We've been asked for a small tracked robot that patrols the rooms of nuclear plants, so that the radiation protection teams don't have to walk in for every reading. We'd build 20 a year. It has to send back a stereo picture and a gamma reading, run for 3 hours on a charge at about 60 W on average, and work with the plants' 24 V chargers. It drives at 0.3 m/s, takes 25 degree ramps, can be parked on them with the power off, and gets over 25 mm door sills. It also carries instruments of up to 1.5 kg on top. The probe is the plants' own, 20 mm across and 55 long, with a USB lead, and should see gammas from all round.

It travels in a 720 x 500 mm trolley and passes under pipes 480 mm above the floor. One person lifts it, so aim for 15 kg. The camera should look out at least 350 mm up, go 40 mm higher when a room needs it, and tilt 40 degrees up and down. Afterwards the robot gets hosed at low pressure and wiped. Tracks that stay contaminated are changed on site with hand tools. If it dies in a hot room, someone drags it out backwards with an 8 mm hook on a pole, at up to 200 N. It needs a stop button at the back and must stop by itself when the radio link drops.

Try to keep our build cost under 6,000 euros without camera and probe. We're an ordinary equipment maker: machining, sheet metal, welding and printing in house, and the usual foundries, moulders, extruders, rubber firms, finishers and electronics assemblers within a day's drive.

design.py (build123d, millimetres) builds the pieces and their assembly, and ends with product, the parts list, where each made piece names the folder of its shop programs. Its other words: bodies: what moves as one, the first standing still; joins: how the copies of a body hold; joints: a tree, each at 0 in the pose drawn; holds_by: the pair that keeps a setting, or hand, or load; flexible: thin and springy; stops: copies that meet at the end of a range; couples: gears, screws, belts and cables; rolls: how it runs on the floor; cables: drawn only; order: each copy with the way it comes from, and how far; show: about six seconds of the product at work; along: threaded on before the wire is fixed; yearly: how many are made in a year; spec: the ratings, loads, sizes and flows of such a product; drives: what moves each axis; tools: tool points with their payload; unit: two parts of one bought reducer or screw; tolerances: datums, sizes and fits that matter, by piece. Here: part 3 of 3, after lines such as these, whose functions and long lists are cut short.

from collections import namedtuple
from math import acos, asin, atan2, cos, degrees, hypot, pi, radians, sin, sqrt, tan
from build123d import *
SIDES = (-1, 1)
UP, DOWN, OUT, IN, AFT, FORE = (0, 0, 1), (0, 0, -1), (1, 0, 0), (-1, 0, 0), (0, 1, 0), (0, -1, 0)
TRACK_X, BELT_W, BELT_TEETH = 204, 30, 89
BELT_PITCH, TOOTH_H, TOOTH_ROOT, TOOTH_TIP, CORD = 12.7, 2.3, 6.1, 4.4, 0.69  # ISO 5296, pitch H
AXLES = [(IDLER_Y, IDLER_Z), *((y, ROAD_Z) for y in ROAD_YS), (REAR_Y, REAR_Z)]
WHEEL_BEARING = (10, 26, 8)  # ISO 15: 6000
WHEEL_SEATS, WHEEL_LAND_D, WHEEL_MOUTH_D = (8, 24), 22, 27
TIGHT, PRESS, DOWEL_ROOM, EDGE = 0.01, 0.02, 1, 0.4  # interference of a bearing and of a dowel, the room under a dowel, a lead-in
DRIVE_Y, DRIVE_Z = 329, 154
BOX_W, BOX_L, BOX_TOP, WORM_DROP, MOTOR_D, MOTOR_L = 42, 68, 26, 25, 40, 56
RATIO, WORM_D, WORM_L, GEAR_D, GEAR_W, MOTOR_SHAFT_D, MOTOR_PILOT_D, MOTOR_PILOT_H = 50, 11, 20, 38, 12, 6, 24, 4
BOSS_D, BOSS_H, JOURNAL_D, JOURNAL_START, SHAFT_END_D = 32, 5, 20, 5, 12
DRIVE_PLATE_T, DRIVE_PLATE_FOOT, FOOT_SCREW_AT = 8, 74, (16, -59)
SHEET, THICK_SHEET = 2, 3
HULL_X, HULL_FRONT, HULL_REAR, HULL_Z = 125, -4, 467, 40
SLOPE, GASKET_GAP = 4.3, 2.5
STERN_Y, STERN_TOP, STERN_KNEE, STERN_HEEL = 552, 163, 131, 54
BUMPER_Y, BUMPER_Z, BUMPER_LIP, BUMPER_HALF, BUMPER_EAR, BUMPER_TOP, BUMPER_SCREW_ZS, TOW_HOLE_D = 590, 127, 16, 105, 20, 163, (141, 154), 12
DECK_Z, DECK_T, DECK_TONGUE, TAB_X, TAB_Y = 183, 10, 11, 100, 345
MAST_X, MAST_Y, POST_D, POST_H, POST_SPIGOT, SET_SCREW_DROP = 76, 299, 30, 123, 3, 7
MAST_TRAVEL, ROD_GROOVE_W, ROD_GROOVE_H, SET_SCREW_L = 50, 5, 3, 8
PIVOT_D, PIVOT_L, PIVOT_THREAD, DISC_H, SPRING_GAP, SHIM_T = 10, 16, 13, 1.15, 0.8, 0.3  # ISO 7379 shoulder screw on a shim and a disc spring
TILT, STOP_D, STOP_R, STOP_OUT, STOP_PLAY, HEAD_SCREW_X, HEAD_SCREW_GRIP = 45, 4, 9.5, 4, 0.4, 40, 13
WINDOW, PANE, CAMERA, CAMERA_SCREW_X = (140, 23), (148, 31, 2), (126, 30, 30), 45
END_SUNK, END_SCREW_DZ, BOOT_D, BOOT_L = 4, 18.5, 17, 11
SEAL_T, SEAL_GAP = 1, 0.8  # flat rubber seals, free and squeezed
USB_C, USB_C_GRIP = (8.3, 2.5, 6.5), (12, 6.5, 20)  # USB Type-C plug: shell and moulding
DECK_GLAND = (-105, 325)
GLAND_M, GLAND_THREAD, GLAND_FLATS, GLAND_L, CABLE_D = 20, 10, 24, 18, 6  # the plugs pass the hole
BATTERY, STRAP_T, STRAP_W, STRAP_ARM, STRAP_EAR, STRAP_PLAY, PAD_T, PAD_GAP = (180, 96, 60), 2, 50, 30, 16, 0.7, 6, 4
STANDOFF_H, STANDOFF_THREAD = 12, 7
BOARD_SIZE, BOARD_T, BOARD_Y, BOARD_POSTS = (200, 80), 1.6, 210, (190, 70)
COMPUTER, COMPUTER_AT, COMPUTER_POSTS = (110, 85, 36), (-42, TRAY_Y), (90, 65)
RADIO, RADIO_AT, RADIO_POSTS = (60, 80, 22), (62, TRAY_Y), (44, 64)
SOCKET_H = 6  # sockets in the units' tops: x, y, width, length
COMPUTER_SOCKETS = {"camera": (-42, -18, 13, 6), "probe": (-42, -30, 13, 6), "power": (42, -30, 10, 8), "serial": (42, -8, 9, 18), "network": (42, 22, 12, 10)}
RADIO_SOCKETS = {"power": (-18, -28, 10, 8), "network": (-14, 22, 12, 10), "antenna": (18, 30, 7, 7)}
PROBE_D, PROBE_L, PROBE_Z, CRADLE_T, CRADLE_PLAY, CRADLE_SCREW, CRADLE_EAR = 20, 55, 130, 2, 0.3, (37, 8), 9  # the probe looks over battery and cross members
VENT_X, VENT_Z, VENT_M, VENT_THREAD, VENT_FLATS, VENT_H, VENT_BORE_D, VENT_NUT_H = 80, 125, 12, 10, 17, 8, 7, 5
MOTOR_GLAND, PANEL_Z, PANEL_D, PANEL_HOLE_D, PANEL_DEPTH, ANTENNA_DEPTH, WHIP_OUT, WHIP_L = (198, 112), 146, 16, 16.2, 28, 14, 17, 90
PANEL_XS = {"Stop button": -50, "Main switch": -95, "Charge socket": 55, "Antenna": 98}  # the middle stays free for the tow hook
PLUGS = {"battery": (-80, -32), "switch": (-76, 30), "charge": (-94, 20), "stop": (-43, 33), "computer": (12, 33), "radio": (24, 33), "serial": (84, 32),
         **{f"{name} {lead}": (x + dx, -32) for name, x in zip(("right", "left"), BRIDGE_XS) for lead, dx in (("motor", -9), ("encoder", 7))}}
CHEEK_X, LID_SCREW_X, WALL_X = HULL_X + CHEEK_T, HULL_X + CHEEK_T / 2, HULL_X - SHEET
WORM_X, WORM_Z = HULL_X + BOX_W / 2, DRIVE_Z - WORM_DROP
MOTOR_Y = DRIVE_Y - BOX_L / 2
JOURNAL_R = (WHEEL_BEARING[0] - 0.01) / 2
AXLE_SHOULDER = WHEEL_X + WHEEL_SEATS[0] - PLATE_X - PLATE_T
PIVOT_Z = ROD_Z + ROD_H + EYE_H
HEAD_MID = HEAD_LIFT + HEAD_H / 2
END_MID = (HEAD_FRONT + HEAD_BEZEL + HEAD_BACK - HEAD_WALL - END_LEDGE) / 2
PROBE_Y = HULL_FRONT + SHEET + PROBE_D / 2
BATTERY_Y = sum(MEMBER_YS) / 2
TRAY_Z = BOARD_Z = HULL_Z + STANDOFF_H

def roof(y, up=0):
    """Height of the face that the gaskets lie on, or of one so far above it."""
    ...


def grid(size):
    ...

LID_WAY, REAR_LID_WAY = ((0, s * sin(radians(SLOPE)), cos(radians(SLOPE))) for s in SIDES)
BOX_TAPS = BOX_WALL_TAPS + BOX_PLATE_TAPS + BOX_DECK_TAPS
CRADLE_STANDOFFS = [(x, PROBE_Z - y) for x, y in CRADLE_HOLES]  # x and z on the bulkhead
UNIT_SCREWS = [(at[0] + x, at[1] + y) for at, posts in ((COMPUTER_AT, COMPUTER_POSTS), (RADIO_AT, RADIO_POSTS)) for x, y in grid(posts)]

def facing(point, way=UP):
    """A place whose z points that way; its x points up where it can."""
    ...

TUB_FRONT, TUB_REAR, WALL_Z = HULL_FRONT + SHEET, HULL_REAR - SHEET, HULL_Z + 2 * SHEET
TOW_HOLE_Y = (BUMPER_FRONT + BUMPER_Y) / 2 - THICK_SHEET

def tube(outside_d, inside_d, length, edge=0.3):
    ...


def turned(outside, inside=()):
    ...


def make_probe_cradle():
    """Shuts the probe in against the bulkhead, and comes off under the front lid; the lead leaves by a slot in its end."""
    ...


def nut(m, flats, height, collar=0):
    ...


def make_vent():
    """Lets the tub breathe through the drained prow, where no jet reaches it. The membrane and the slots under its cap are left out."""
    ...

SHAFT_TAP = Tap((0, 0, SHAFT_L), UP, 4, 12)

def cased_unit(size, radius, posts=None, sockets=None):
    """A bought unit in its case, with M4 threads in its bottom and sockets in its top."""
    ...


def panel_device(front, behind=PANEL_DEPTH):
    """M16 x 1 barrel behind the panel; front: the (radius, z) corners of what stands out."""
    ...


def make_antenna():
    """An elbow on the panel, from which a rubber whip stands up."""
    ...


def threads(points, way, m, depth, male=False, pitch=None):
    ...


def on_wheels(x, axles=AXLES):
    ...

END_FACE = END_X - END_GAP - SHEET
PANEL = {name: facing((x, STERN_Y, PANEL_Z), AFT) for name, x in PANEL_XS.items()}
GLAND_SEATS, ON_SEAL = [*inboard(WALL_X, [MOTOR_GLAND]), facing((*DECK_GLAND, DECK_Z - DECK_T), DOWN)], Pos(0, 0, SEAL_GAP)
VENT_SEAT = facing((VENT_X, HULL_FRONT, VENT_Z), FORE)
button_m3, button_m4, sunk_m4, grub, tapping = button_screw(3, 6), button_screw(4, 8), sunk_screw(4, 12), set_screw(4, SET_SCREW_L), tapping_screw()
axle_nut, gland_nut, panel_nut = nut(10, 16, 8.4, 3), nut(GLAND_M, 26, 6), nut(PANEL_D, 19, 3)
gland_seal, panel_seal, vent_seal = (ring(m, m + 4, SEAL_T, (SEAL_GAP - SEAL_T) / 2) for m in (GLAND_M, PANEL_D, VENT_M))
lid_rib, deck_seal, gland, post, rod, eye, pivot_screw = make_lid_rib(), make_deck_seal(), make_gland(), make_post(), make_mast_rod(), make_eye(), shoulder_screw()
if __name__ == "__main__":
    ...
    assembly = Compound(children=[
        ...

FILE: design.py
        Location((*RADIO_AT, TRAY_Z + SHEET)) * cased_unit(RADIO, 3, RADIO_POSTS, RADIO_SOCKETS),  # Radio-1
        *[facing((x, y, TRAY_Z), DOWN) * button_m4 for x, y in UNIT_SCREWS],  # Unit screw, thread lock
        facing((-PROBE_L / 2, PROBE_Y, PROBE_Z), OUT) * turned(tube(PROBE_D, 0, PROBE_L, 1)[0]),  # Gamma probe-1
        Location(Plane((0, TUB_FRONT, PROBE_Z), OUT, AFT)) * make_probe_cradle(),  # Probe cradle-1
        *[facing((x, HULL_FRONT + STANDOFF_H + CRADLE_T, z), AFT) * button_m4 for x, z in CRADLE_STANDOFFS],  # Cradle screw, thread lock
        VENT_SEAT * ON_SEAL * make_vent(),  # Vent-1
        VENT_SEAT * vent_seal,  # Vent seal-1
        VENT_SEAT * Pos(0, 0, -SHEET - VENT_NUT_H) * nut(VENT_M, VENT_FLATS, VENT_NUT_H),  # Vent nut-1
        *[place * ON_SEAL * gland for place in GLAND_SEATS[:-1]],  # Gland
        *[place * gland_nut for place in on_wheels(HULL_X, [MOTOR_GLAND])],  # Gland nut
        GLAND_SEATS[-1] * ON_SEAL * gland,  # Deck gland-1
        *[place * gland_seal for place in GLAND_SEATS],  # Gland seal
        PANEL["Stop button"] * ON_SEAL * panel_device([(9.5, 0), (9.5, 5), (6, 5), (6, 10), (13, 10), (13, 16), (9, 19)]),  # Stop button-1
        PANEL["Main switch"] * ON_SEAL * panel_device([(9.5, 0), (9.5, 2), (8, 3), (6.5, 3), (6.5, 5)]),  # Main switch-1
        PANEL["Charge socket"] * ON_SEAL * panel_device([(10, 0), (10, 3), (8, 3), (8, 5), (9.5, 5), (9.5, 12), (8.5, 13)]),  # Charge socket-1
        PANEL["Antenna"] * ON_SEAL * make_antenna(),  # Antenna-1
        *[place * Pos(0, 0, -SHEET - 3) * panel_nut for place in PANEL.values()],  # Panel nut
        *[place * panel_seal for place in PANEL.values()],  # Panel seal
    ])


# ---------------------------------------------------------------- product

NAMES = ("right", "left")
GEARMOTOR_PARTS = ("Gearbox", "Gearbox cap", "Gearbox output", "Motor", "Motor shaft")
WHEELS = [(name, wheel, copy) for k, name in enumerate(NAMES)
          for wheel, copy in (("idler", f"Front idler-{k + 1}"), ("road wheel 1", f"Road wheel-{2 * k + 1}"), ("road wheel 2", f"Road wheel-{2 * k + 2}"), ("rear wheel", f"Rear wheel-{k + 1}"))]


def batch(piece, count, k=0):
    """The k-th lot of so many copies."""
    return [f"{piece}-{k * count + n + 1}" for n in range(count)]


def made(folder, material, finish, **more):
    return {"folder": folder, "material": material, "finish": finish, **more}


def stainless(size):
    return {"bought": size, "material": "stainless steel 304", "finish": "stainless steel"}


def sealing(m, length, grams):
    return {**stainless(f"sealing screw M{m} x {length}, flanged button head to ISO 7380-2 with an O-ring under it"), "grams": grams, "threads": threads([(0, 0, 0)], UP, m, length, True)}


def tap_threads(taps):
    return [thread for t in taps for thread in threads([t.at], t.way, t.m, t.depth)]


def put(copies, way=None, travel=60, **more):
    return {"put": [copies] if isinstance(copies, str) else copies, **({"from": list(way), "travel": travel} if way else {}), **more}


def group(name, steps, way, travel, **more):
    return [{"group": name, "steps": steps}, put(f"@{name}", way, travel, **more)]


def rings(n):
    return [f"Wheel bearing inner-{n}", f"Wheel bearing outer-{n}"]


def drive_steps(k):
    return [put([f"{piece}-{k + 1}" for piece in GEARMOTOR_PARTS], (SIDES[k], 0, 0), 40), put(batch("Gearbox screw, thread lock", 4, k), (-SIDES[k], 0, 0), 20)]


def track_steps(k):
    n, name, out, inward = k + 1, NAMES[k], (SIDES[k], 0, 0), (-SIDES[k], 0, 0)
    wheels = [step for w in range(4 * k, 4 * k + 4) for step in group(f"{name} {WHEELS[w][1]} with bearings", [
        put(WHEELS[w][2]), put(rings(2 * w + 1), inward, 30), put(f"Bearing spacer-{w + 1}", out, 30), put(rings(2 * w + 2), out, 30)], out, 40)]
    return [put(batch("Sealant bead", 2, k), in_place="poured"), put(batch("Frame spacer", 2, k), out),
            *group(f"{name} track frame", [put(f"{name.title()} side plate-1"), put([f"Front axle-{n}", *batch("Axle", 3, k)], out, 40), put(batch("Axle washer", 4, k), inward, 30),
                                           put(batch("Axle nut", 4, k), inward, 30), put(f"Tension screw-{n}", FORE, 70),
                                           put(batch("Foot pin", 2, k), out, 20), put(f"Drive plate-{n}", out, 20), put(batch("Foot screw, thread lock", 2, k), out, 30)], out, 80),
            put(batch("Frame screw, thread lock", 2, k) + batch("Drive plate screw, thread lock", 4, k), out, 70), *wheels,
            put(batch("End washer", 4, k), out, 20), put(batch("Wheel screw, thread lock", 4, k), out, 30), put(f"Pulley key-{n}", UP, 30),
            *group(f"{name} flanged pulley", [put(f"Pulley-{n}"), put(f"Pulley flange-{n}", inward, 20), put(f"Pulley flange-{n + 2}", out, 20)], out, 40),
            put(f"Pulley washer-{n}", out, 30), put(f"Pulley screw, thread lock-{n}", out, 40),
            put(f"Belt-{n}", in_place="wound"),  # endless: slipped on with the front axle run back and the idler's flange off
            put(f"Idler flange-{n}", out, 20), put(batch("Flange screw, thread lock", 3, k), out, 20)]


def each_side(piece, count=1, inward=False, travel=30):
    return [put(batch(piece, count, k), (-s if inward else s, 0, 0), travel) for k, s in enumerate(SIDES)]


HEAD_STEPS = [put("Head shell-1"), put(batch("Insert", 2), DOWN, 20), put("Head window-1", path=[[0, PANE[2] + 1, 0], [-190, 0, 0]]), put("Camera-1", IN, 190), put(batch("Camera screw, thread lock", 2), AFT, 30),
              put("Camera plug-1", IN, 40), put("Head gasket-1", IN, 20), put("Head end plate-1", IN, 20), put(batch("End plate screw", 2), IN, 20), put("Cable boot-1", IN, 20),
              put("Crossbar-1", DOWN, 20), put(batch("Head screw", 2), DOWN, 40), *each_side("Stop pin"),
              *(step for k, s in enumerate(SIDES) for step in group(f"{NAMES[k]} rod", [put(f"Mast rod-{k + 1}"), put(f"Eye-{k + 1}", UP, 30), put(f"Eye pin-{k + 1}", (s, 0, 0), 30)], (s, 0, 0), 40)),
              *each_side("Disc spring"), *each_side("Shim"), *each_side("Pivot screw, thread lock", travel=40)]
ORDER = [put("Hull-1"), *group("bulkhead with standoffs", [put("Bulkhead-1"), put(batch("Tray standoff", 2, 2), FORE, 20)], FORE, 20), put("Stern-1", AFT, 120),
         put(batch("Tray standoff", 4) + batch("Board standoff", 6), DOWN, 20), put("Vent seal-1", FORE, 20), put("Vent-1", FORE, 20), put("Vent nut-1", AFT, 20), put(batch("Cross member", 2), UP, 150),
         put(["Right cheek-1", "Right rear cheek-1"], IN), put(["Left cheek-1", "Left rear cheek-1"], OUT), *each_side("Cheek screw", 3, True), *each_side("Rear cheek screw", 3, True),
         put("Prow-1", FORE, 110), put(["Prow screw-1", "Prow screw-4"], FORE, 20), put([f"Prow screw-{n}" for n in (2, 3, 5, 6)], DOWN, 70),
         *group("belly", [put("Belly tray-1"), put("Front plate-1", FORE, 40), put(batch("Corner block", 2), UP, 70), put(batch("Belly screw", 2, 2), DOWN, 20),
                          put("Belly screw-7", IN, 20), put("Belly screw-8", OUT, 20)], DOWN, 70), put(batch("Belly screw", 4), DOWN, 20),
         *drive_steps(0), *drive_steps(1),
         put(batch("Panel seal", 4), AFT, 20), put([f"{name}-1" for name in PANEL], AFT, 40), put(batch("Panel nut", 4), FORE, 40), put("Bumper-1", DOWN, 60), put(batch("Stern screw", 4), AFT, 20),
         *each_side("Gland seal", inward=True), *each_side("Gland", inward=True), *each_side("Gland nut"), *track_steps(0), *track_steps(1),
         *group("deck with mast", [put("Deck-1"), put(batch("Post pin", 2), UP, 20), put(batch("Post", 2), UP, 20), put(batch("Post screw, thread lock", 2), DOWN, 30),
                                   *group("mast with head", HEAD_STEPS, UP, 120), *each_side("Set screw"), put("Gland seal-3", DOWN, 20), put("Deck gland-1", DOWN, 20),
                                   put(batch("Deck seal", 2), DOWN, 20)], UP, 60), put(batch("Deck screw", 4), UP, 20),
         # All that needs service goes in, and comes out, through the two lids
         *group("electronics", [put("Electronics tray-1"), put(["Computer-1", "Radio-1"], UP, 20), put(batch("Unit screw, thread lock", 8), DOWN, 20)], None, 0, path=[[0, 0, 45], [0, 25, 0], [0, 0, 100]]),
         put(batch("Tray screw, thread lock", 4), UP, 140), *group("board", [put("Drive board-1"), put([*batch("Servo module", 2), "Charge regulator-1"], UP, 20)], UP, 140), put(batch("Board screw", 6), UP, 140),
         *group("probe", [put("Probe cradle-1"), put("Gamma probe-1", FORE, 30)], None, 0, path=[[0, 20, 0], [0, 0, 60]]), put(batch("Cradle screw, thread lock", 2), AFT, 20),
         put("Battery-1", UP, 140), *group("strap", [put("Battery strap-1"), put("Battery pad-1", DOWN, 50)], UP, 120), put(batch("Strap screw, thread lock", 4), UP, 120),
         *group("lid with gasket", [put("Lid-1"), put(batch("Lid rib", 4), DOWN, 20), put("Lid gasket-1", DOWN, 20)], LID_WAY, 30), put(batch("Lid screw", 4), LID_WAY, 20),
         *group("rear lid with gasket", [put("Rear lid-1"), put(batch("Lid rib", 2, 2), DOWN, 20), put("Rear gasket-1", DOWN, 20)], REAR_LID_WAY, 30), put(batch("Lid screw", 4, 1), REAR_LID_WAY, 20)]


def plug(name):
    x, y = PLUGS[name]
    return [x, BOARD_Y + y, BOARD_Z + BOARD_T]


def cable(d, finish, *points):
    """points: (x, y, z) and the way on, in the hull."""
    return {"d": d, "finish": finish, "through": [["hull", list(p), list(way)] for p, way in points]}


def computer(name):
    x, y, *_ = COMPUTER_SOCKETS[name]
    return [COMPUTER_AT[0] + x, COMPUTER_AT[1] + y, TRAY_Z + SHEET + COMPUTER[2] - SOCKET_H]


def radio(name):
    x, y, *_ = RADIO_SOCKETS[name]
    return [RADIO_AT[0] + x, RADIO_AT[1] + y, TRAY_Z + SHEET + RADIO[2] - SOCKET_H]


def arched(d, finish, start, end, z):
    """Up out of one socket, across at height z and down into another."""
    way = Vector(end[0] - start[0], end[1] - start[1]).normalized()
    over = lambda point, s: ((point[0] + s * 4 * d * way.X, point[1] + s * 4 * d * way.Y, z), tuple(way))
    return cable(d, finish, (start, UP), ((*start[:2], z - 4 * d), UP), over(start, 1), over(end, -1), ((*end[:2], z - 4 * d), DOWN), (end, DOWN))


def panel_cable(name, socket, lane, z):
    """Up from the board and aft along its lane; to a lane on the far side it crosses under the mast."""
    px, py, pz = plug(socket)
    to_lane = [((lane, py + 60, z), AFT)] if px * lane > 0 else [((px, py + 24, z), AFT), ((px + 40, MAST_Y, z), OUT), ((lane - 40, MAST_Y, z), OUT), ((lane, MAST_Y + 40, z), AFT)]
    return cable(4.5, "black rubber", ((px, py, pz), UP), ((px, py, z - 24), UP), *to_lane, ((lane, 460, z), AFT), ((PANEL_XS[name], STERN_Y + SEAL_GAP - PANEL_DEPTH, PANEL_Z), AFT))


def motor_cables(k):
    """The jacket ends behind the gland; the windings and the Hall sensors go on to their plugs."""
    s, (y, z) = SIDES[k], MOTOR_GLAND
    inward, x, fork = (-s, 0, 0), s * (WORM_X + 7), (s * (WALL_X - GLAND_L - 6), y, z)
    drop = lambda px, py, pz: (((px + 24 * s, py, z), inward), ((px, py, z - 24), DOWN), ((px, py, pz), DOWN))
    jacket = ((x, MOTOR_Y - MOTOR_L, z + 5), FORE), ((x, y + 20, z + 1), FORE), ((s * (WALL_X + GLAND_THREAD), y, z), inward), (fork, inward)
    return [cable(d, "black rubber", *jacket, *drop(*plug(f"{NAMES[k]} {lead}"))) for d, lead in ((CABLE_D, "motor"), (2.5, "encoder"))]


BOOT = (MAST_Y + END_MID, PIVOT_Z + HEAD_MID)
SHEET_METAL, BAR, PROFILE = "aluminium 5052-H32", "aluminium 6061-T6", "aluminium 6063-T6"
BRIGHT, BLACK, ANODISED = "polished aluminium", "#18181a paint", "#18181a anodised"
# Sold as one sealed unit. Its gearbox has a ground worm and a throated bronze wheel at 25 mm centres, and bears 5 N m lasting and 500 N across its shaft
GEARMOTOR = "brushless DC motor 24 V 53 W 3600 rpm 0.14 N m, 40 x 56, with Hall encoder, on a self-locking worm gearbox 50:1, greased for life, IP65"
SEALED_BEARING = "ball bearing 6000-2RS, 10 x 26 x 8, hardened stainless steel, a rubber contact seal on each side, greased for life"
PANEL_THREAD = threads([(0, 0, 0)], UP, PANEL_D, 12, True, 1)

product = {
    "name": "Tracked nuclear inspection robot",
    "yearly": 20,
    "pieces": {
        **{piece: made(piece.lower(), SHEET_METAL, BLACK) for piece in ("Hull", "Bulkhead", "Stern", "Bumper")},
        "Belly tray": made("belly_tray", SHEET_METAL, BRIGHT), "Front plate": made("front_plate", SHEET_METAL, BRIGHT),
        "Corner block": made("corner_block", BAR, "aluminium"), "Cross member": made("cross_member", BAR, "aluminium"), "Lid rib": made("lid_rib", PROFILE, "aluminium"),
        **{f"{side.title()} {piece}": made(f"{side}_{piece.replace(' ', '_')}", BAR, BRIGHT) for side in NAMES for piece in ("cheek", "rear cheek", "side plate")},
        **{piece: made(piece.lower().replace(" ", "_"), SHEET_METAL, BRIGHT) for piece in ("Prow", "Lid", "Rear lid", "Head end plate")},
        "Lid gasket": made("lid_gasket", "foam", "black rubber"), "Rear gasket": made("rear_gasket", "foam", "black rubber"), "Deck seal": made("deck_seal", "foam", "black rubber"),
        "Head gasket": made("head_gasket", "foam", "black rubber"), "Head window": made("head_window", "acrylic", "clear"),
        "Deck": made("deck", BAR, ANODISED), "Pulley": made("pulley", BAR, ANODISED), "Crossbar": made("crossbar", BAR, ANODISED), "Mast rod": made("mast_rod", BAR, "anodised aluminium"),
        **{piece: made(piece.lower().replace(" ", "_"), BAR, "aluminium") for piece in (
            "Frame spacer", "Front idler", "Idler flange", "Road wheel", "Rear wheel", "Drive plate", "Pulley flange", "Post")},
        **{piece: made(piece.lower().replace(" ", "_"), "stainless steel 303", "stainless steel") for piece in ("Front axle", "Axle", "Bearing spacer", "End washer", "Pulley washer")},
        **{piece: made(piece.lower().replace(" ", "_"), "PA12", "#202022 plastic") for piece in ("Eye", "Head shell", "Probe cradle")},
        "Battery strap": made("battery_strap", SHEET_METAL, "aluminium"), "Battery pad": made("battery_pad", "foam", "black rubber"),
        "Electronics tray": made("electronics_tray", SHEET_METAL, "aluminium"), "Drive board": made("drive_board", "FR4", "green plastic"),

        "Belt": {"bought": f"endless corded track belt, toothed 445 H ({BELT_PITCH} mm pitch, {BELT_TEETH} teeth), {BELT_W} wide, with tread cleats", "material": "rubber CR", "finish": "black rubber", "grams": 200},
        "Gearbox": {"bought": GEARMOTOR, "material": "aluminium", "finish": "aluminium", "grams": 430, "threads": tap_threads(BOX_TAPS)},
        "Gearbox cap": {"bought": GEARMOTOR, "material": "aluminium", "finish": "aluminium", "grams": 5},
        "Gearbox output": {"bought": GEARMOTOR, "material": "steel", "finish": "steel", "grams": 220, "threads": tap_threads([SHAFT_TAP])},
        "Motor": {"bought": GEARMOTOR, "material": "steel", "finish": "blackened steel", "grams": 360},
        "Motor shaft": {"bought": GEARMOTOR, "material": "steel", "finish": "steel", "grams": 30},
        "Battery": {"bought": "lithium-ion battery pack 24 V 8 Ah with protection board and thermistor", "material": "ABS", "finish": "#1f4f9c plastic", "grams": 1500},
        "Servo module": {"bought": "ESCON Module 50/5 servo controller, 10 to 50 V, 5 A lasting, 15 A peak", "material": "FR4", "finish": "green plastic", "grams": 12},
        "Charge regulator": {"bought": "buck-boost charge regulator for seven lithium-ion cells in series, 18 to 36 V in, 29.4 V 2 A out, lets no current back, fanless, with solder pins", "material": "aluminium", "finish": "dark grey paint", "grams": 60},
        "Computer": {"bought": "fanless embedded computer 12 V 12 W with inertial sensor, RS-232, USB and Ethernet", "material": "aluminium", "finish": "dark grey paint", "grams": 300, "threads": threads([(x, y, 0) for x, y in grid(COMPUTER_POSTS)], DOWN, 4, 7)},

        "Radio": {"bought": "radio modem 2.4 GHz 12 V 4 W with antenna socket", "material": "aluminium", "finish": "grey paint", "grams": 100, "threads": threads([(x, y, 0) for x, y in grid(RADIO_POSTS)], DOWN, 4, 7)},
        "Camera": {"bought": "stereo depth camera USB 5 V 3 W", "material": "aluminium", "finish": "#14142c plastic", "grams": 120, "threads": threads([(s * CAMERA_SCREW_X, CAMERA[1], 0) for s in SIDES], AFT, 4, 7)},
        "Gamma probe": {"bought": "scintillation gamma probe 20 x 55, USB 5 V 0.3 W", "material": "aluminium", "finish": "aluminium", "grams": 60},
        "Stop button": {"bought": "emergency stop button M16, latching, two break contacts, IP65 with panel seal, 24 V 3 A", "material": "PA6", "finish": "#c0281e plastic", "grams": 20, "threads": PANEL_THREAD},
        "Main switch": {"bought": "latching main switch M16, IP65 with panel seal, 36 V 15 A", "material": "stainless steel 304", "finish": "stainless steel", "grams": 22, "threads": PANEL_THREAD},
        "Charge socket": {"bought": "charge socket M16, 2 poles, keyed, with cap and panel seal, 5 A", "material": "PA6", "finish": "black plastic", "grams": 16, "threads": PANEL_THREAD},
        "Antenna": {"bought": "elbow whip antenna 2.4 GHz, bulkhead M16 with panel seal", "material": "ASA", "finish": "black plastic", "grams": 28, "threads": PANEL_THREAD},
        "Panel nut": {**stainless("panel nut M16x1, 19 across flats"), "grams": 3, "threads": threads([(0, 0, 3)], UP, PANEL_D, 3, pitch=1)},
        **{piece: {"bought": f"split cable gland M20x1.5, IP66, for {CABLE_D} mm cable", "material": "PA6", "finish": "black plastic", "grams": 12, "threads": threads([(0, 0, 0)], UP, GLAND_M, GLAND_THREAD, True)}
           for piece in ("Gland", "Deck gland")},
        **{piece: {"bought": f"flat sealing ring M{m}, {SEAL_T} thick", "material": "rubber EPDM", "finish": "black rubber", "grams": 0.2} for piece, m in (("Gland seal", GLAND_M), ("Panel seal", PANEL_D), ("Vent seal", VENT_M))},
        # A wash that cools the tub's 15 litres by 12 K in a minute draws about 1 kPa through it
        "Vent": {"bought": "pressure-equalising vent M12x1.5 with ePTFE membrane, IP68, 4 l/min at 7 kPa", "material": "PA6", "finish": "black plastic", "grams": 3, "threads": threads([(0, 0, 0)], UP, VENT_M, VENT_THREAD, True)},
        "Vent nut": {"bought": f"lock nut M12x1.5, {VENT_FLATS} across flats", "material": "PA6", "finish": "black plastic", "grams": 1, "threads": threads([(0, 0, VENT_NUT_H)], UP, VENT_M, VENT_NUT_H)},
        "Gland nut": {"bought": "gland lock nut M20x1.5, 26 across flats", "material": "PA6", "finish": "black plastic", "grams": 2, "threads": threads([(0, 0, 6)], UP, GLAND_M, 6)},
        "Sealant bead": {"bought": "polyurethane adhesive sealant, from the cartridge", "material": "polyurethane rubber", "finish": "black rubber", "grams": 0.3},
        "Cable boot": {"bought": "split snap-in strain relief boot, liquid-tight, for a 14 mm hole and 6 mm cable", "material": "TPE", "finish": "light grey plastic", "grams": 2},
        "Camera plug": {"bought": "USB-C plug, moulded on the camera's lead", "material": "PVC", "finish": "light grey plastic", "grams": 3},
        **{f"Wheel bearing {part}": {"bought": SEALED_BEARING, "material": "stainless steel 440C", "finish": "stainless steel", "grams": grams} for part, grams in (("inner", 5), ("outer", 14))},
        "Pulley key": {**stainless("parallel key DIN 6885 A 4x4x16"), "grams": 1.9},
        "Tension screw": {**stainless("socket cap screw M4 x 50, threaded to the head"), "grams": 5, "threads": threads([(0, 0, 0)], UP, 4, 50, True)},
        "Gearbox screw, thread lock": sealing(5, 10, 2.6), "Camera screw, thread lock": sealing(4, 20, 2.4),
        "Pivot screw, thread lock": {**stainless("shoulder screw ISO 7379 10 x 16, M8"), "grams": 24, "threads": threads([(0, 0, -PIVOT_L)], UP, 8, PIVOT_THREAD, True)},
        "Shim": {**stainless("shim ring DIN 988 10 x 16 x 0.3"), "grams": 0.3},  # 0.1 to 0.5 thick, chosen so that the head takes about 1 N m to tilt
        "Disc spring": {"bought": "disc spring DIN 2093 C 20 x 10.2 x 0.5, free height 1.15", "material": "spring steel", "finish": "blackened steel", "grams": 0.9, "flexible": True},
        "Insert": {"bought": "INSERT M4x8"},
        **{piece: {**stainless(f"blind self-clinching standoff M{m} x {STANDOFF_H}"), "grams": grams, "threads": threads([(0, 0, STANDOFF_H)], UP, m, STANDOFF_THREAD)}
           for piece, m, grams in (("Tray standoff", 4, 3), ("Board standoff", 3, 1))},
        "Deck screw": {**stainless("ISO10642 M4x12"), "finish": "blackened steel"},
        **{piece: stainless(size) for size, pieces in {
            "ISO4762 M4x12": ["Pulley screw, thread lock"], "ISO4762 M4x20": ["Head screw"],
            "ISO4762 M5x12": ["Belly screw"], "ISO4762 M5x16": ["Drive plate screw, thread lock"], "ISO4762 M6x20": ["Foot screw, thread lock"], "ISO4762 M6x50": ["Frame screw, thread lock"],
            "ISO4762 M6x10": ["Prow screw", "Lid screw"], "ISO4762 M6x12": ["Stern screw", "Wheel screw, thread lock"], "ISO4762 M8x20": ["Post screw, thread lock"],
            "ISO7380 M3x6": ["Board screw"], "ISO7380 M4x8": ["Cheek screw", "Rear cheek screw", "Strap screw, thread lock", "Tray screw, thread lock", "Unit screw, thread lock", "Cradle screw, thread lock"],
            "ISO10642 M4x12": ["Flange screw, thread lock"], "ISO4026 M4x8": ["Set screw"], "TAPPING 2.9x9.5": ["End plate screw"], "ISO7040 M10": ["Axle nut"],
            "ISO7089 M10": ["Axle washer"], "ISO2338 4x12": ["Stop pin", "Foot pin"], "ISO2338 3x10": ["Post pin"], "ISO2338 3x18": ["Eye pin"]}.items() for piece in pieces},
    },
    "bodies": {
        "hull": ["Hull-1"],
        **{f"{name} pulley": [*(f"{piece}-{k + 1}" for piece in ("Gearbox output", "Pulley key", "Pulley", "Pulley flange", "Pulley washer", "Pulley screw, thread lock")), f"Pulley flange-{k + 3}"] for k, name in enumerate(NAMES)},
        **{f"{name} worm": [f"Motor shaft-{k + 1}"] for k, name in enumerate(NAMES)},
        **{f"{name} {wheel}": [copy, *batch("Wheel bearing outer", 2, w), *([f"Idler flange-{w // 4 + 1}", *batch("Flange screw, thread lock", 3, w // 4)] if wheel == "idler" else [])] for w, (name, wheel, copy) in enumerate(WHEELS)},
        "mast": [*batch("Mast rod", 2), *batch("Eye", 2), *batch("Eye pin", 2)],
        "head": ["Crossbar-1", "Head shell-1", "Head window-1", "Camera-1", "Camera plug-1", "Head gasket-1", "Head end plate-1", "Cable boot-1",
                 *(copy for piece in ("Stop pin", "Disc spring", "Shim", "Pivot screw, thread lock", "Insert", "Head screw", "Camera screw, thread lock", "End plate screw") for copy in batch(piece, 2))],
    },
    "joins": [
        *([copy, wheel[2], "press"] for w, wheel in enumerate(WHEELS) for copy in batch("Wheel bearing outer", 2, w)),
        *([f"{a}-{n}", f"{b}-{n}", "press"] for n in (1, 2) for a, b in (("Eye pin", "Mast rod"), ("Pulley flange", "Pulley"))),
        *([f"Pulley flange-{n + 2}", f"Pulley-{n}", "press"] for n in (1, 2)),
        *([copy, f"{side.title()} side plate-1", "press"] for k, side in enumerate(NAMES) for copy in batch("Foot pin", 2, k)),
        # Standoffs are clinched, the inserts melted in, the plug is held by its socket's springs
        *([copy, host, "press"] for piece, count, host in (("Tray standoff", 4, "Hull-1"), ("Board standoff", 6, "Hull-1"), ("Stop pin", 2, "Crossbar-1"), ("Post pin", 2, "Deck-1"),
                                                          ("Insert", 2, "Head shell-1"), ("Camera plug", 1, "Camera-1")) for copy in batch(piece, count)),
        *([copy, "Bulkhead-1", "press"] for copy in batch("Tray standoff", 2, 2)),
        # Toughened epoxy on the whole leg, which leaves the polished face unmarked
        *([copy, "Lid-1", "glue"] for copy in batch("Lid rib", 4)), *([copy, "Rear lid-1", "glue"] for copy in batch("Lid rib", 2, 2)),
        # TIG all along the outside corners, dressed flush and tried for leaks before the tub is coated
        ["Bulkhead-1", "Hull-1", "weld"], ["Stern-1", "Hull-1", "weld"],
        *([copy, "Drive board-1", "solder"] for copy in (*batch("Servo module", 2), "Charge regulator-1")),
        ["Cable boot-1", "Head end plate-1", "snap"], ["Head window-1", "Head shell-1", "glue"], *([copy, "Deck-1", "glue"] for copy in batch("Deck seal", 2)),
        ["Battery pad-1", "Battery strap-1", "glue"], ["Lid gasket-1", "Lid-1", "glue"], ["Rear gasket-1", "Rear lid-1", "glue"], *([f"Eye-{n}", f"Mast rod-{n}", "glue"] for n in (1, 2)),
        # What never comes off again is bonded with polyurethane as it is screwed on, which also seals its screw holes.
        *([f"{side.title()} {cheek}-1", "Hull-1", "glue"] for side in NAMES for cheek in ("cheek", "rear cheek")),
        *([copy, host, "glue"] for piece, count, host in (("Cross member", 2, "Hull-1"), ("Sealant bead", 4, "Hull-1"), ("Post", 2, "Deck-1")) for copy in batch(piece, count)),
        # The beads are gunned in through the walls' holes once the cross members are down, and the frame screws tightened before they cure
        *([f"Sealant bead-{n + 1}", other, "glue"] for n in range(4) for other in (f"Frame spacer-{n + 1}", f"Cross member-{n % 2 + 1}")),
    ],
    "joints": [
        *({"name": f"{name} drive", "type": "hinge", "on": "hull", "moves": f"{name} pulley", "at": [s * TRACK_X, DRIVE_Y, DRIVE_Z], "axis": OUT} for s, name in zip(SIDES, NAMES)),
        *({"name": f"{name} worm", "type": "hinge", "on": "hull", "moves": f"{name} worm", "at": [s * WORM_X, DRIVE_Y, WORM_Z], "axis": AFT} for s, name in zip(SIDES, NAMES)),
        *({"name": f"{name} {wheel}", "type": "hinge", "on": "hull", "moves": f"{name} {wheel}", "at": [SIDES[w // 4] * TRACK_X, *AXLES[w % 4]], "axis": OUT} for w, (name, wheel, _) in enumerate(WHEELS)),
        # Both set screws hold the mast. Both disc springs press their eyes on the crossbar, and slip on their shims. One pair of each is named
        {"name": "mast", "type": "slide", "on": "hull", "moves": "mast", "at": [-MAST_X, MAST_Y, DECK_Z + POST_H], "axis": UP, "range": [0, MAST_TRAVEL], "holds_by": ["Set screw-1", "Mast rod-1"]},
        {"name": "tilt", "type": "hinge", "on": "mast", "moves": "head", "at": [0, MAST_Y, PIVOT_Z], "axis": OUT, "range": [-TILT, TILT], "holds_by": ["Disc spring-1", "Eye-1"]},
    ],
    "stops": [{"joint": "mast", "at": 0, "between": ["Mast rod-1", "Post-1"]}, {"joint": "mast", "at": MAST_TRAVEL, "between": ["Mast rod-1", "Set screw-1"]},
              *({"joint": "tilt", "at": s * TILT, "between": ["Stop pin-1", "Eye-1"]} for s in SIDES)],
    "couples": [*({"follows": f"{name} worm", "drive": f"{name} drive", "ratio": -RATIO, "between": [f"Motor shaft-{k + 1}", f"Gearbox output-{k + 1}"], "unit": True} for k, name in enumerate(NAMES)),
                *({"follows": f"{name} {wheel}", "drive": f"{name} drive", "between": [copy, f"Pulley-{w // 4 + 1}"], "belt": f"Belt-{w // 4 + 1}"} for w, (name, wheel, copy) in enumerate(WHEELS))],
    "drives": [{"joint": f"{name} drive", "by": [f"Motor-{k + 1}", f"Motor shaft-{k + 1}"], "rated": 3.1, "peak": 4.8, "speed": 432} for k, name in enumerate(NAMES)],
    # An instrument is carried on a base plate of its own, under the lid's four M6 screws
    "tools": [{"on": "Lid-1", "at": [0, BATTERY_Y, roof(BATTERY_Y) + GASKET_GAP + SHEET], "payload_kg": 1.5}],
    "rolls": {"along": FORE, "wheels": [[f"{name} {wheel}", copy] for name, wheel, copy in WHEELS], "driven_by": "right idler"},
    # Rails: the pack gives 24 V (21 to 29.4), through the 10 A fuse F1 and the main switch; the charge socket feeds in between the two, through the 5 A fuse F2 and the charge regulator A4.
    #   Motor rail, 24 V, 6 A rated and 9 A at most: the relay K2 charges its capacitors through 15 ohm, and the relay K1 closes once the controller reads it within 2 V of the pack.
    #     A rail that stays up after both have opened shows a stuck contact, and the controller then refuses to drive.
    #   12 V, 2 A, from U3: computer 1.3 A with camera and probe on its USB, radio 0.35 A. 5 V, 0.5 A, from U4: controller and Hall encoders. Both stay live during a stop.
    # Right and left motor: servo modules A2 and A3 (5 A lasting, 15 A peak), plugs J7 and J9; Hall encoders: the modules and the controller A1, plugs J8 and J10; one eight-core cable a side.
    # Stop button: J4. One contact (behind the 0.5 A fuse F3) feeds both relays' coils, the other the modules' enable inputs.
    # Main switch: J2. Charge socket: J3. Battery: J1. Computer: J5, and RS-232 from U1 by J11. Radio: J6, Ethernet to the computer, coaxial to the antenna.
    # The battery's plug is the only XT30, the switch's a Mega-Fit and the charge socket's a Micro-Fit. No two leads mate, and only plugs of like job are alike.
    # No brakes: at an efficiency under a half the load can't turn the worms.
    # The camera's cable is gripped at head and deck; the slack for the mast hangs in the loop between them.
    "cables": [
        {"d": CABLE_D, "finish": "light grey plastic", "through": [
            ["head", [-CAMERA[0] / 2 - USB_C_GRIP[2], *BOOT], IN], ["head", [END_FACE - BOOT_L - 1, *BOOT], IN], ["mast", [-164, 276, PIVOT_Z - 22], DOWN],
            ["hull", [-140, 293, DECK_Z + 50], [0.45, 0.4, -1]], ["hull", [*DECK_GLAND, DECK_Z + 2], DOWN], ["hull", [*DECK_GLAND, DECK_Z - DECK_T - GLAND_L - 2], DOWN],
            ["hull", [-96, 362, 130], [0.3, 1, 0]], ["hull", [*computer("camera")[:2], 106], DOWN], ["hull", computer("camera"), DOWN]]},
        cable(6, "red plastic", ((plug("battery")[0], BATTERY_Y + BATTERY[1] / 2, 92), AFT), (plug("battery"), DOWN)),
        panel_cable("Main switch", "switch", -66, 106), panel_cable("Charge socket", "charge", 62, 92), panel_cable("Stop button", "stop", -43, 106),
        *(lead for k in range(2) for lead in motor_cables(k)),
        arched(3.5, "red plastic", plug("computer"), computer("power"), 116), arched(3.5, "red plastic", plug("radio"), radio("power"), 104),
        arched(3.5, "blue plastic", plug("serial"), computer("serial"), 132), arched(4.5, "blue plastic", computer("network"), radio("network"), 126),
        cable(3, "black rubber", (radio("antenna"), UP), ((*radio("antenna")[:2], 100), UP), ((PANEL_XS["Antenna"], STERN_Y + SEAL_GAP - ANTENNA_DEPTH, PANEL_Z), AFT)),
        cable(5, "black rubber", ((-PROBE_L / 2, PROBE_Y, PROBE_Z), IN), ((-46, PROBE_Y, PROBE_Z), IN), ((-74, 40, 124), AFT), ((-74, 340, 124), AFT),
              ((*computer("probe")[:2], 100), DOWN), (computer("probe"), DOWN)),
    ],
    "tolerances": {
        **{wheel: {"features": [{"at": [(WHEEL_BEARING[1] - TIGHT) / 2, 0, z + WHEEL_BEARING[2] / 2], "size": "JS6"} for z in WHEEL_SEATS]} for wheel in ("Front idler", "Road wheel", "Rear wheel")},
        **{axle: {"features": [{"at": [JOURNAL_R, 0, AXLE_SHOULDER + WHEEL_BEARING[2] / 2], "size": "js6"}]} for axle in ("Front axle", "Axle")},
        "Drive plate": {"features": [{"at": [BOSS_D / 2, 0, DRIVE_PLATE_T / 2], "size": "H7"}]},
    },
    "order": ORDER,
    "show": [{"move": {"right drive": 540, "left drive": 540}, "seconds": 2}, {"move": {"mast": MAST_TRAVEL, "tilt": 30}, "seconds": 1}, {"move": {"tilt": -30}, "seconds": 1},
             {"move": {"right drive": 0, "left drive": 0}, "seconds": 2}, {"move": {"mast": 0, "tilt": 0}, "seconds": 1}],
    # The load on the tow hole drags the robot and its payload on locked tracks.
    "spec": {"grams": 15000, "volts": 24, "watts": 60, "run_hours": 3, "use": "vehicle", "loads": [{"on": "Bumper-1", "newtons": 200, "way": AFT, "at": [0, TOW_HOLE_Y + TOW_HOLE_D / 2, BUMPER_Z]}]},
}
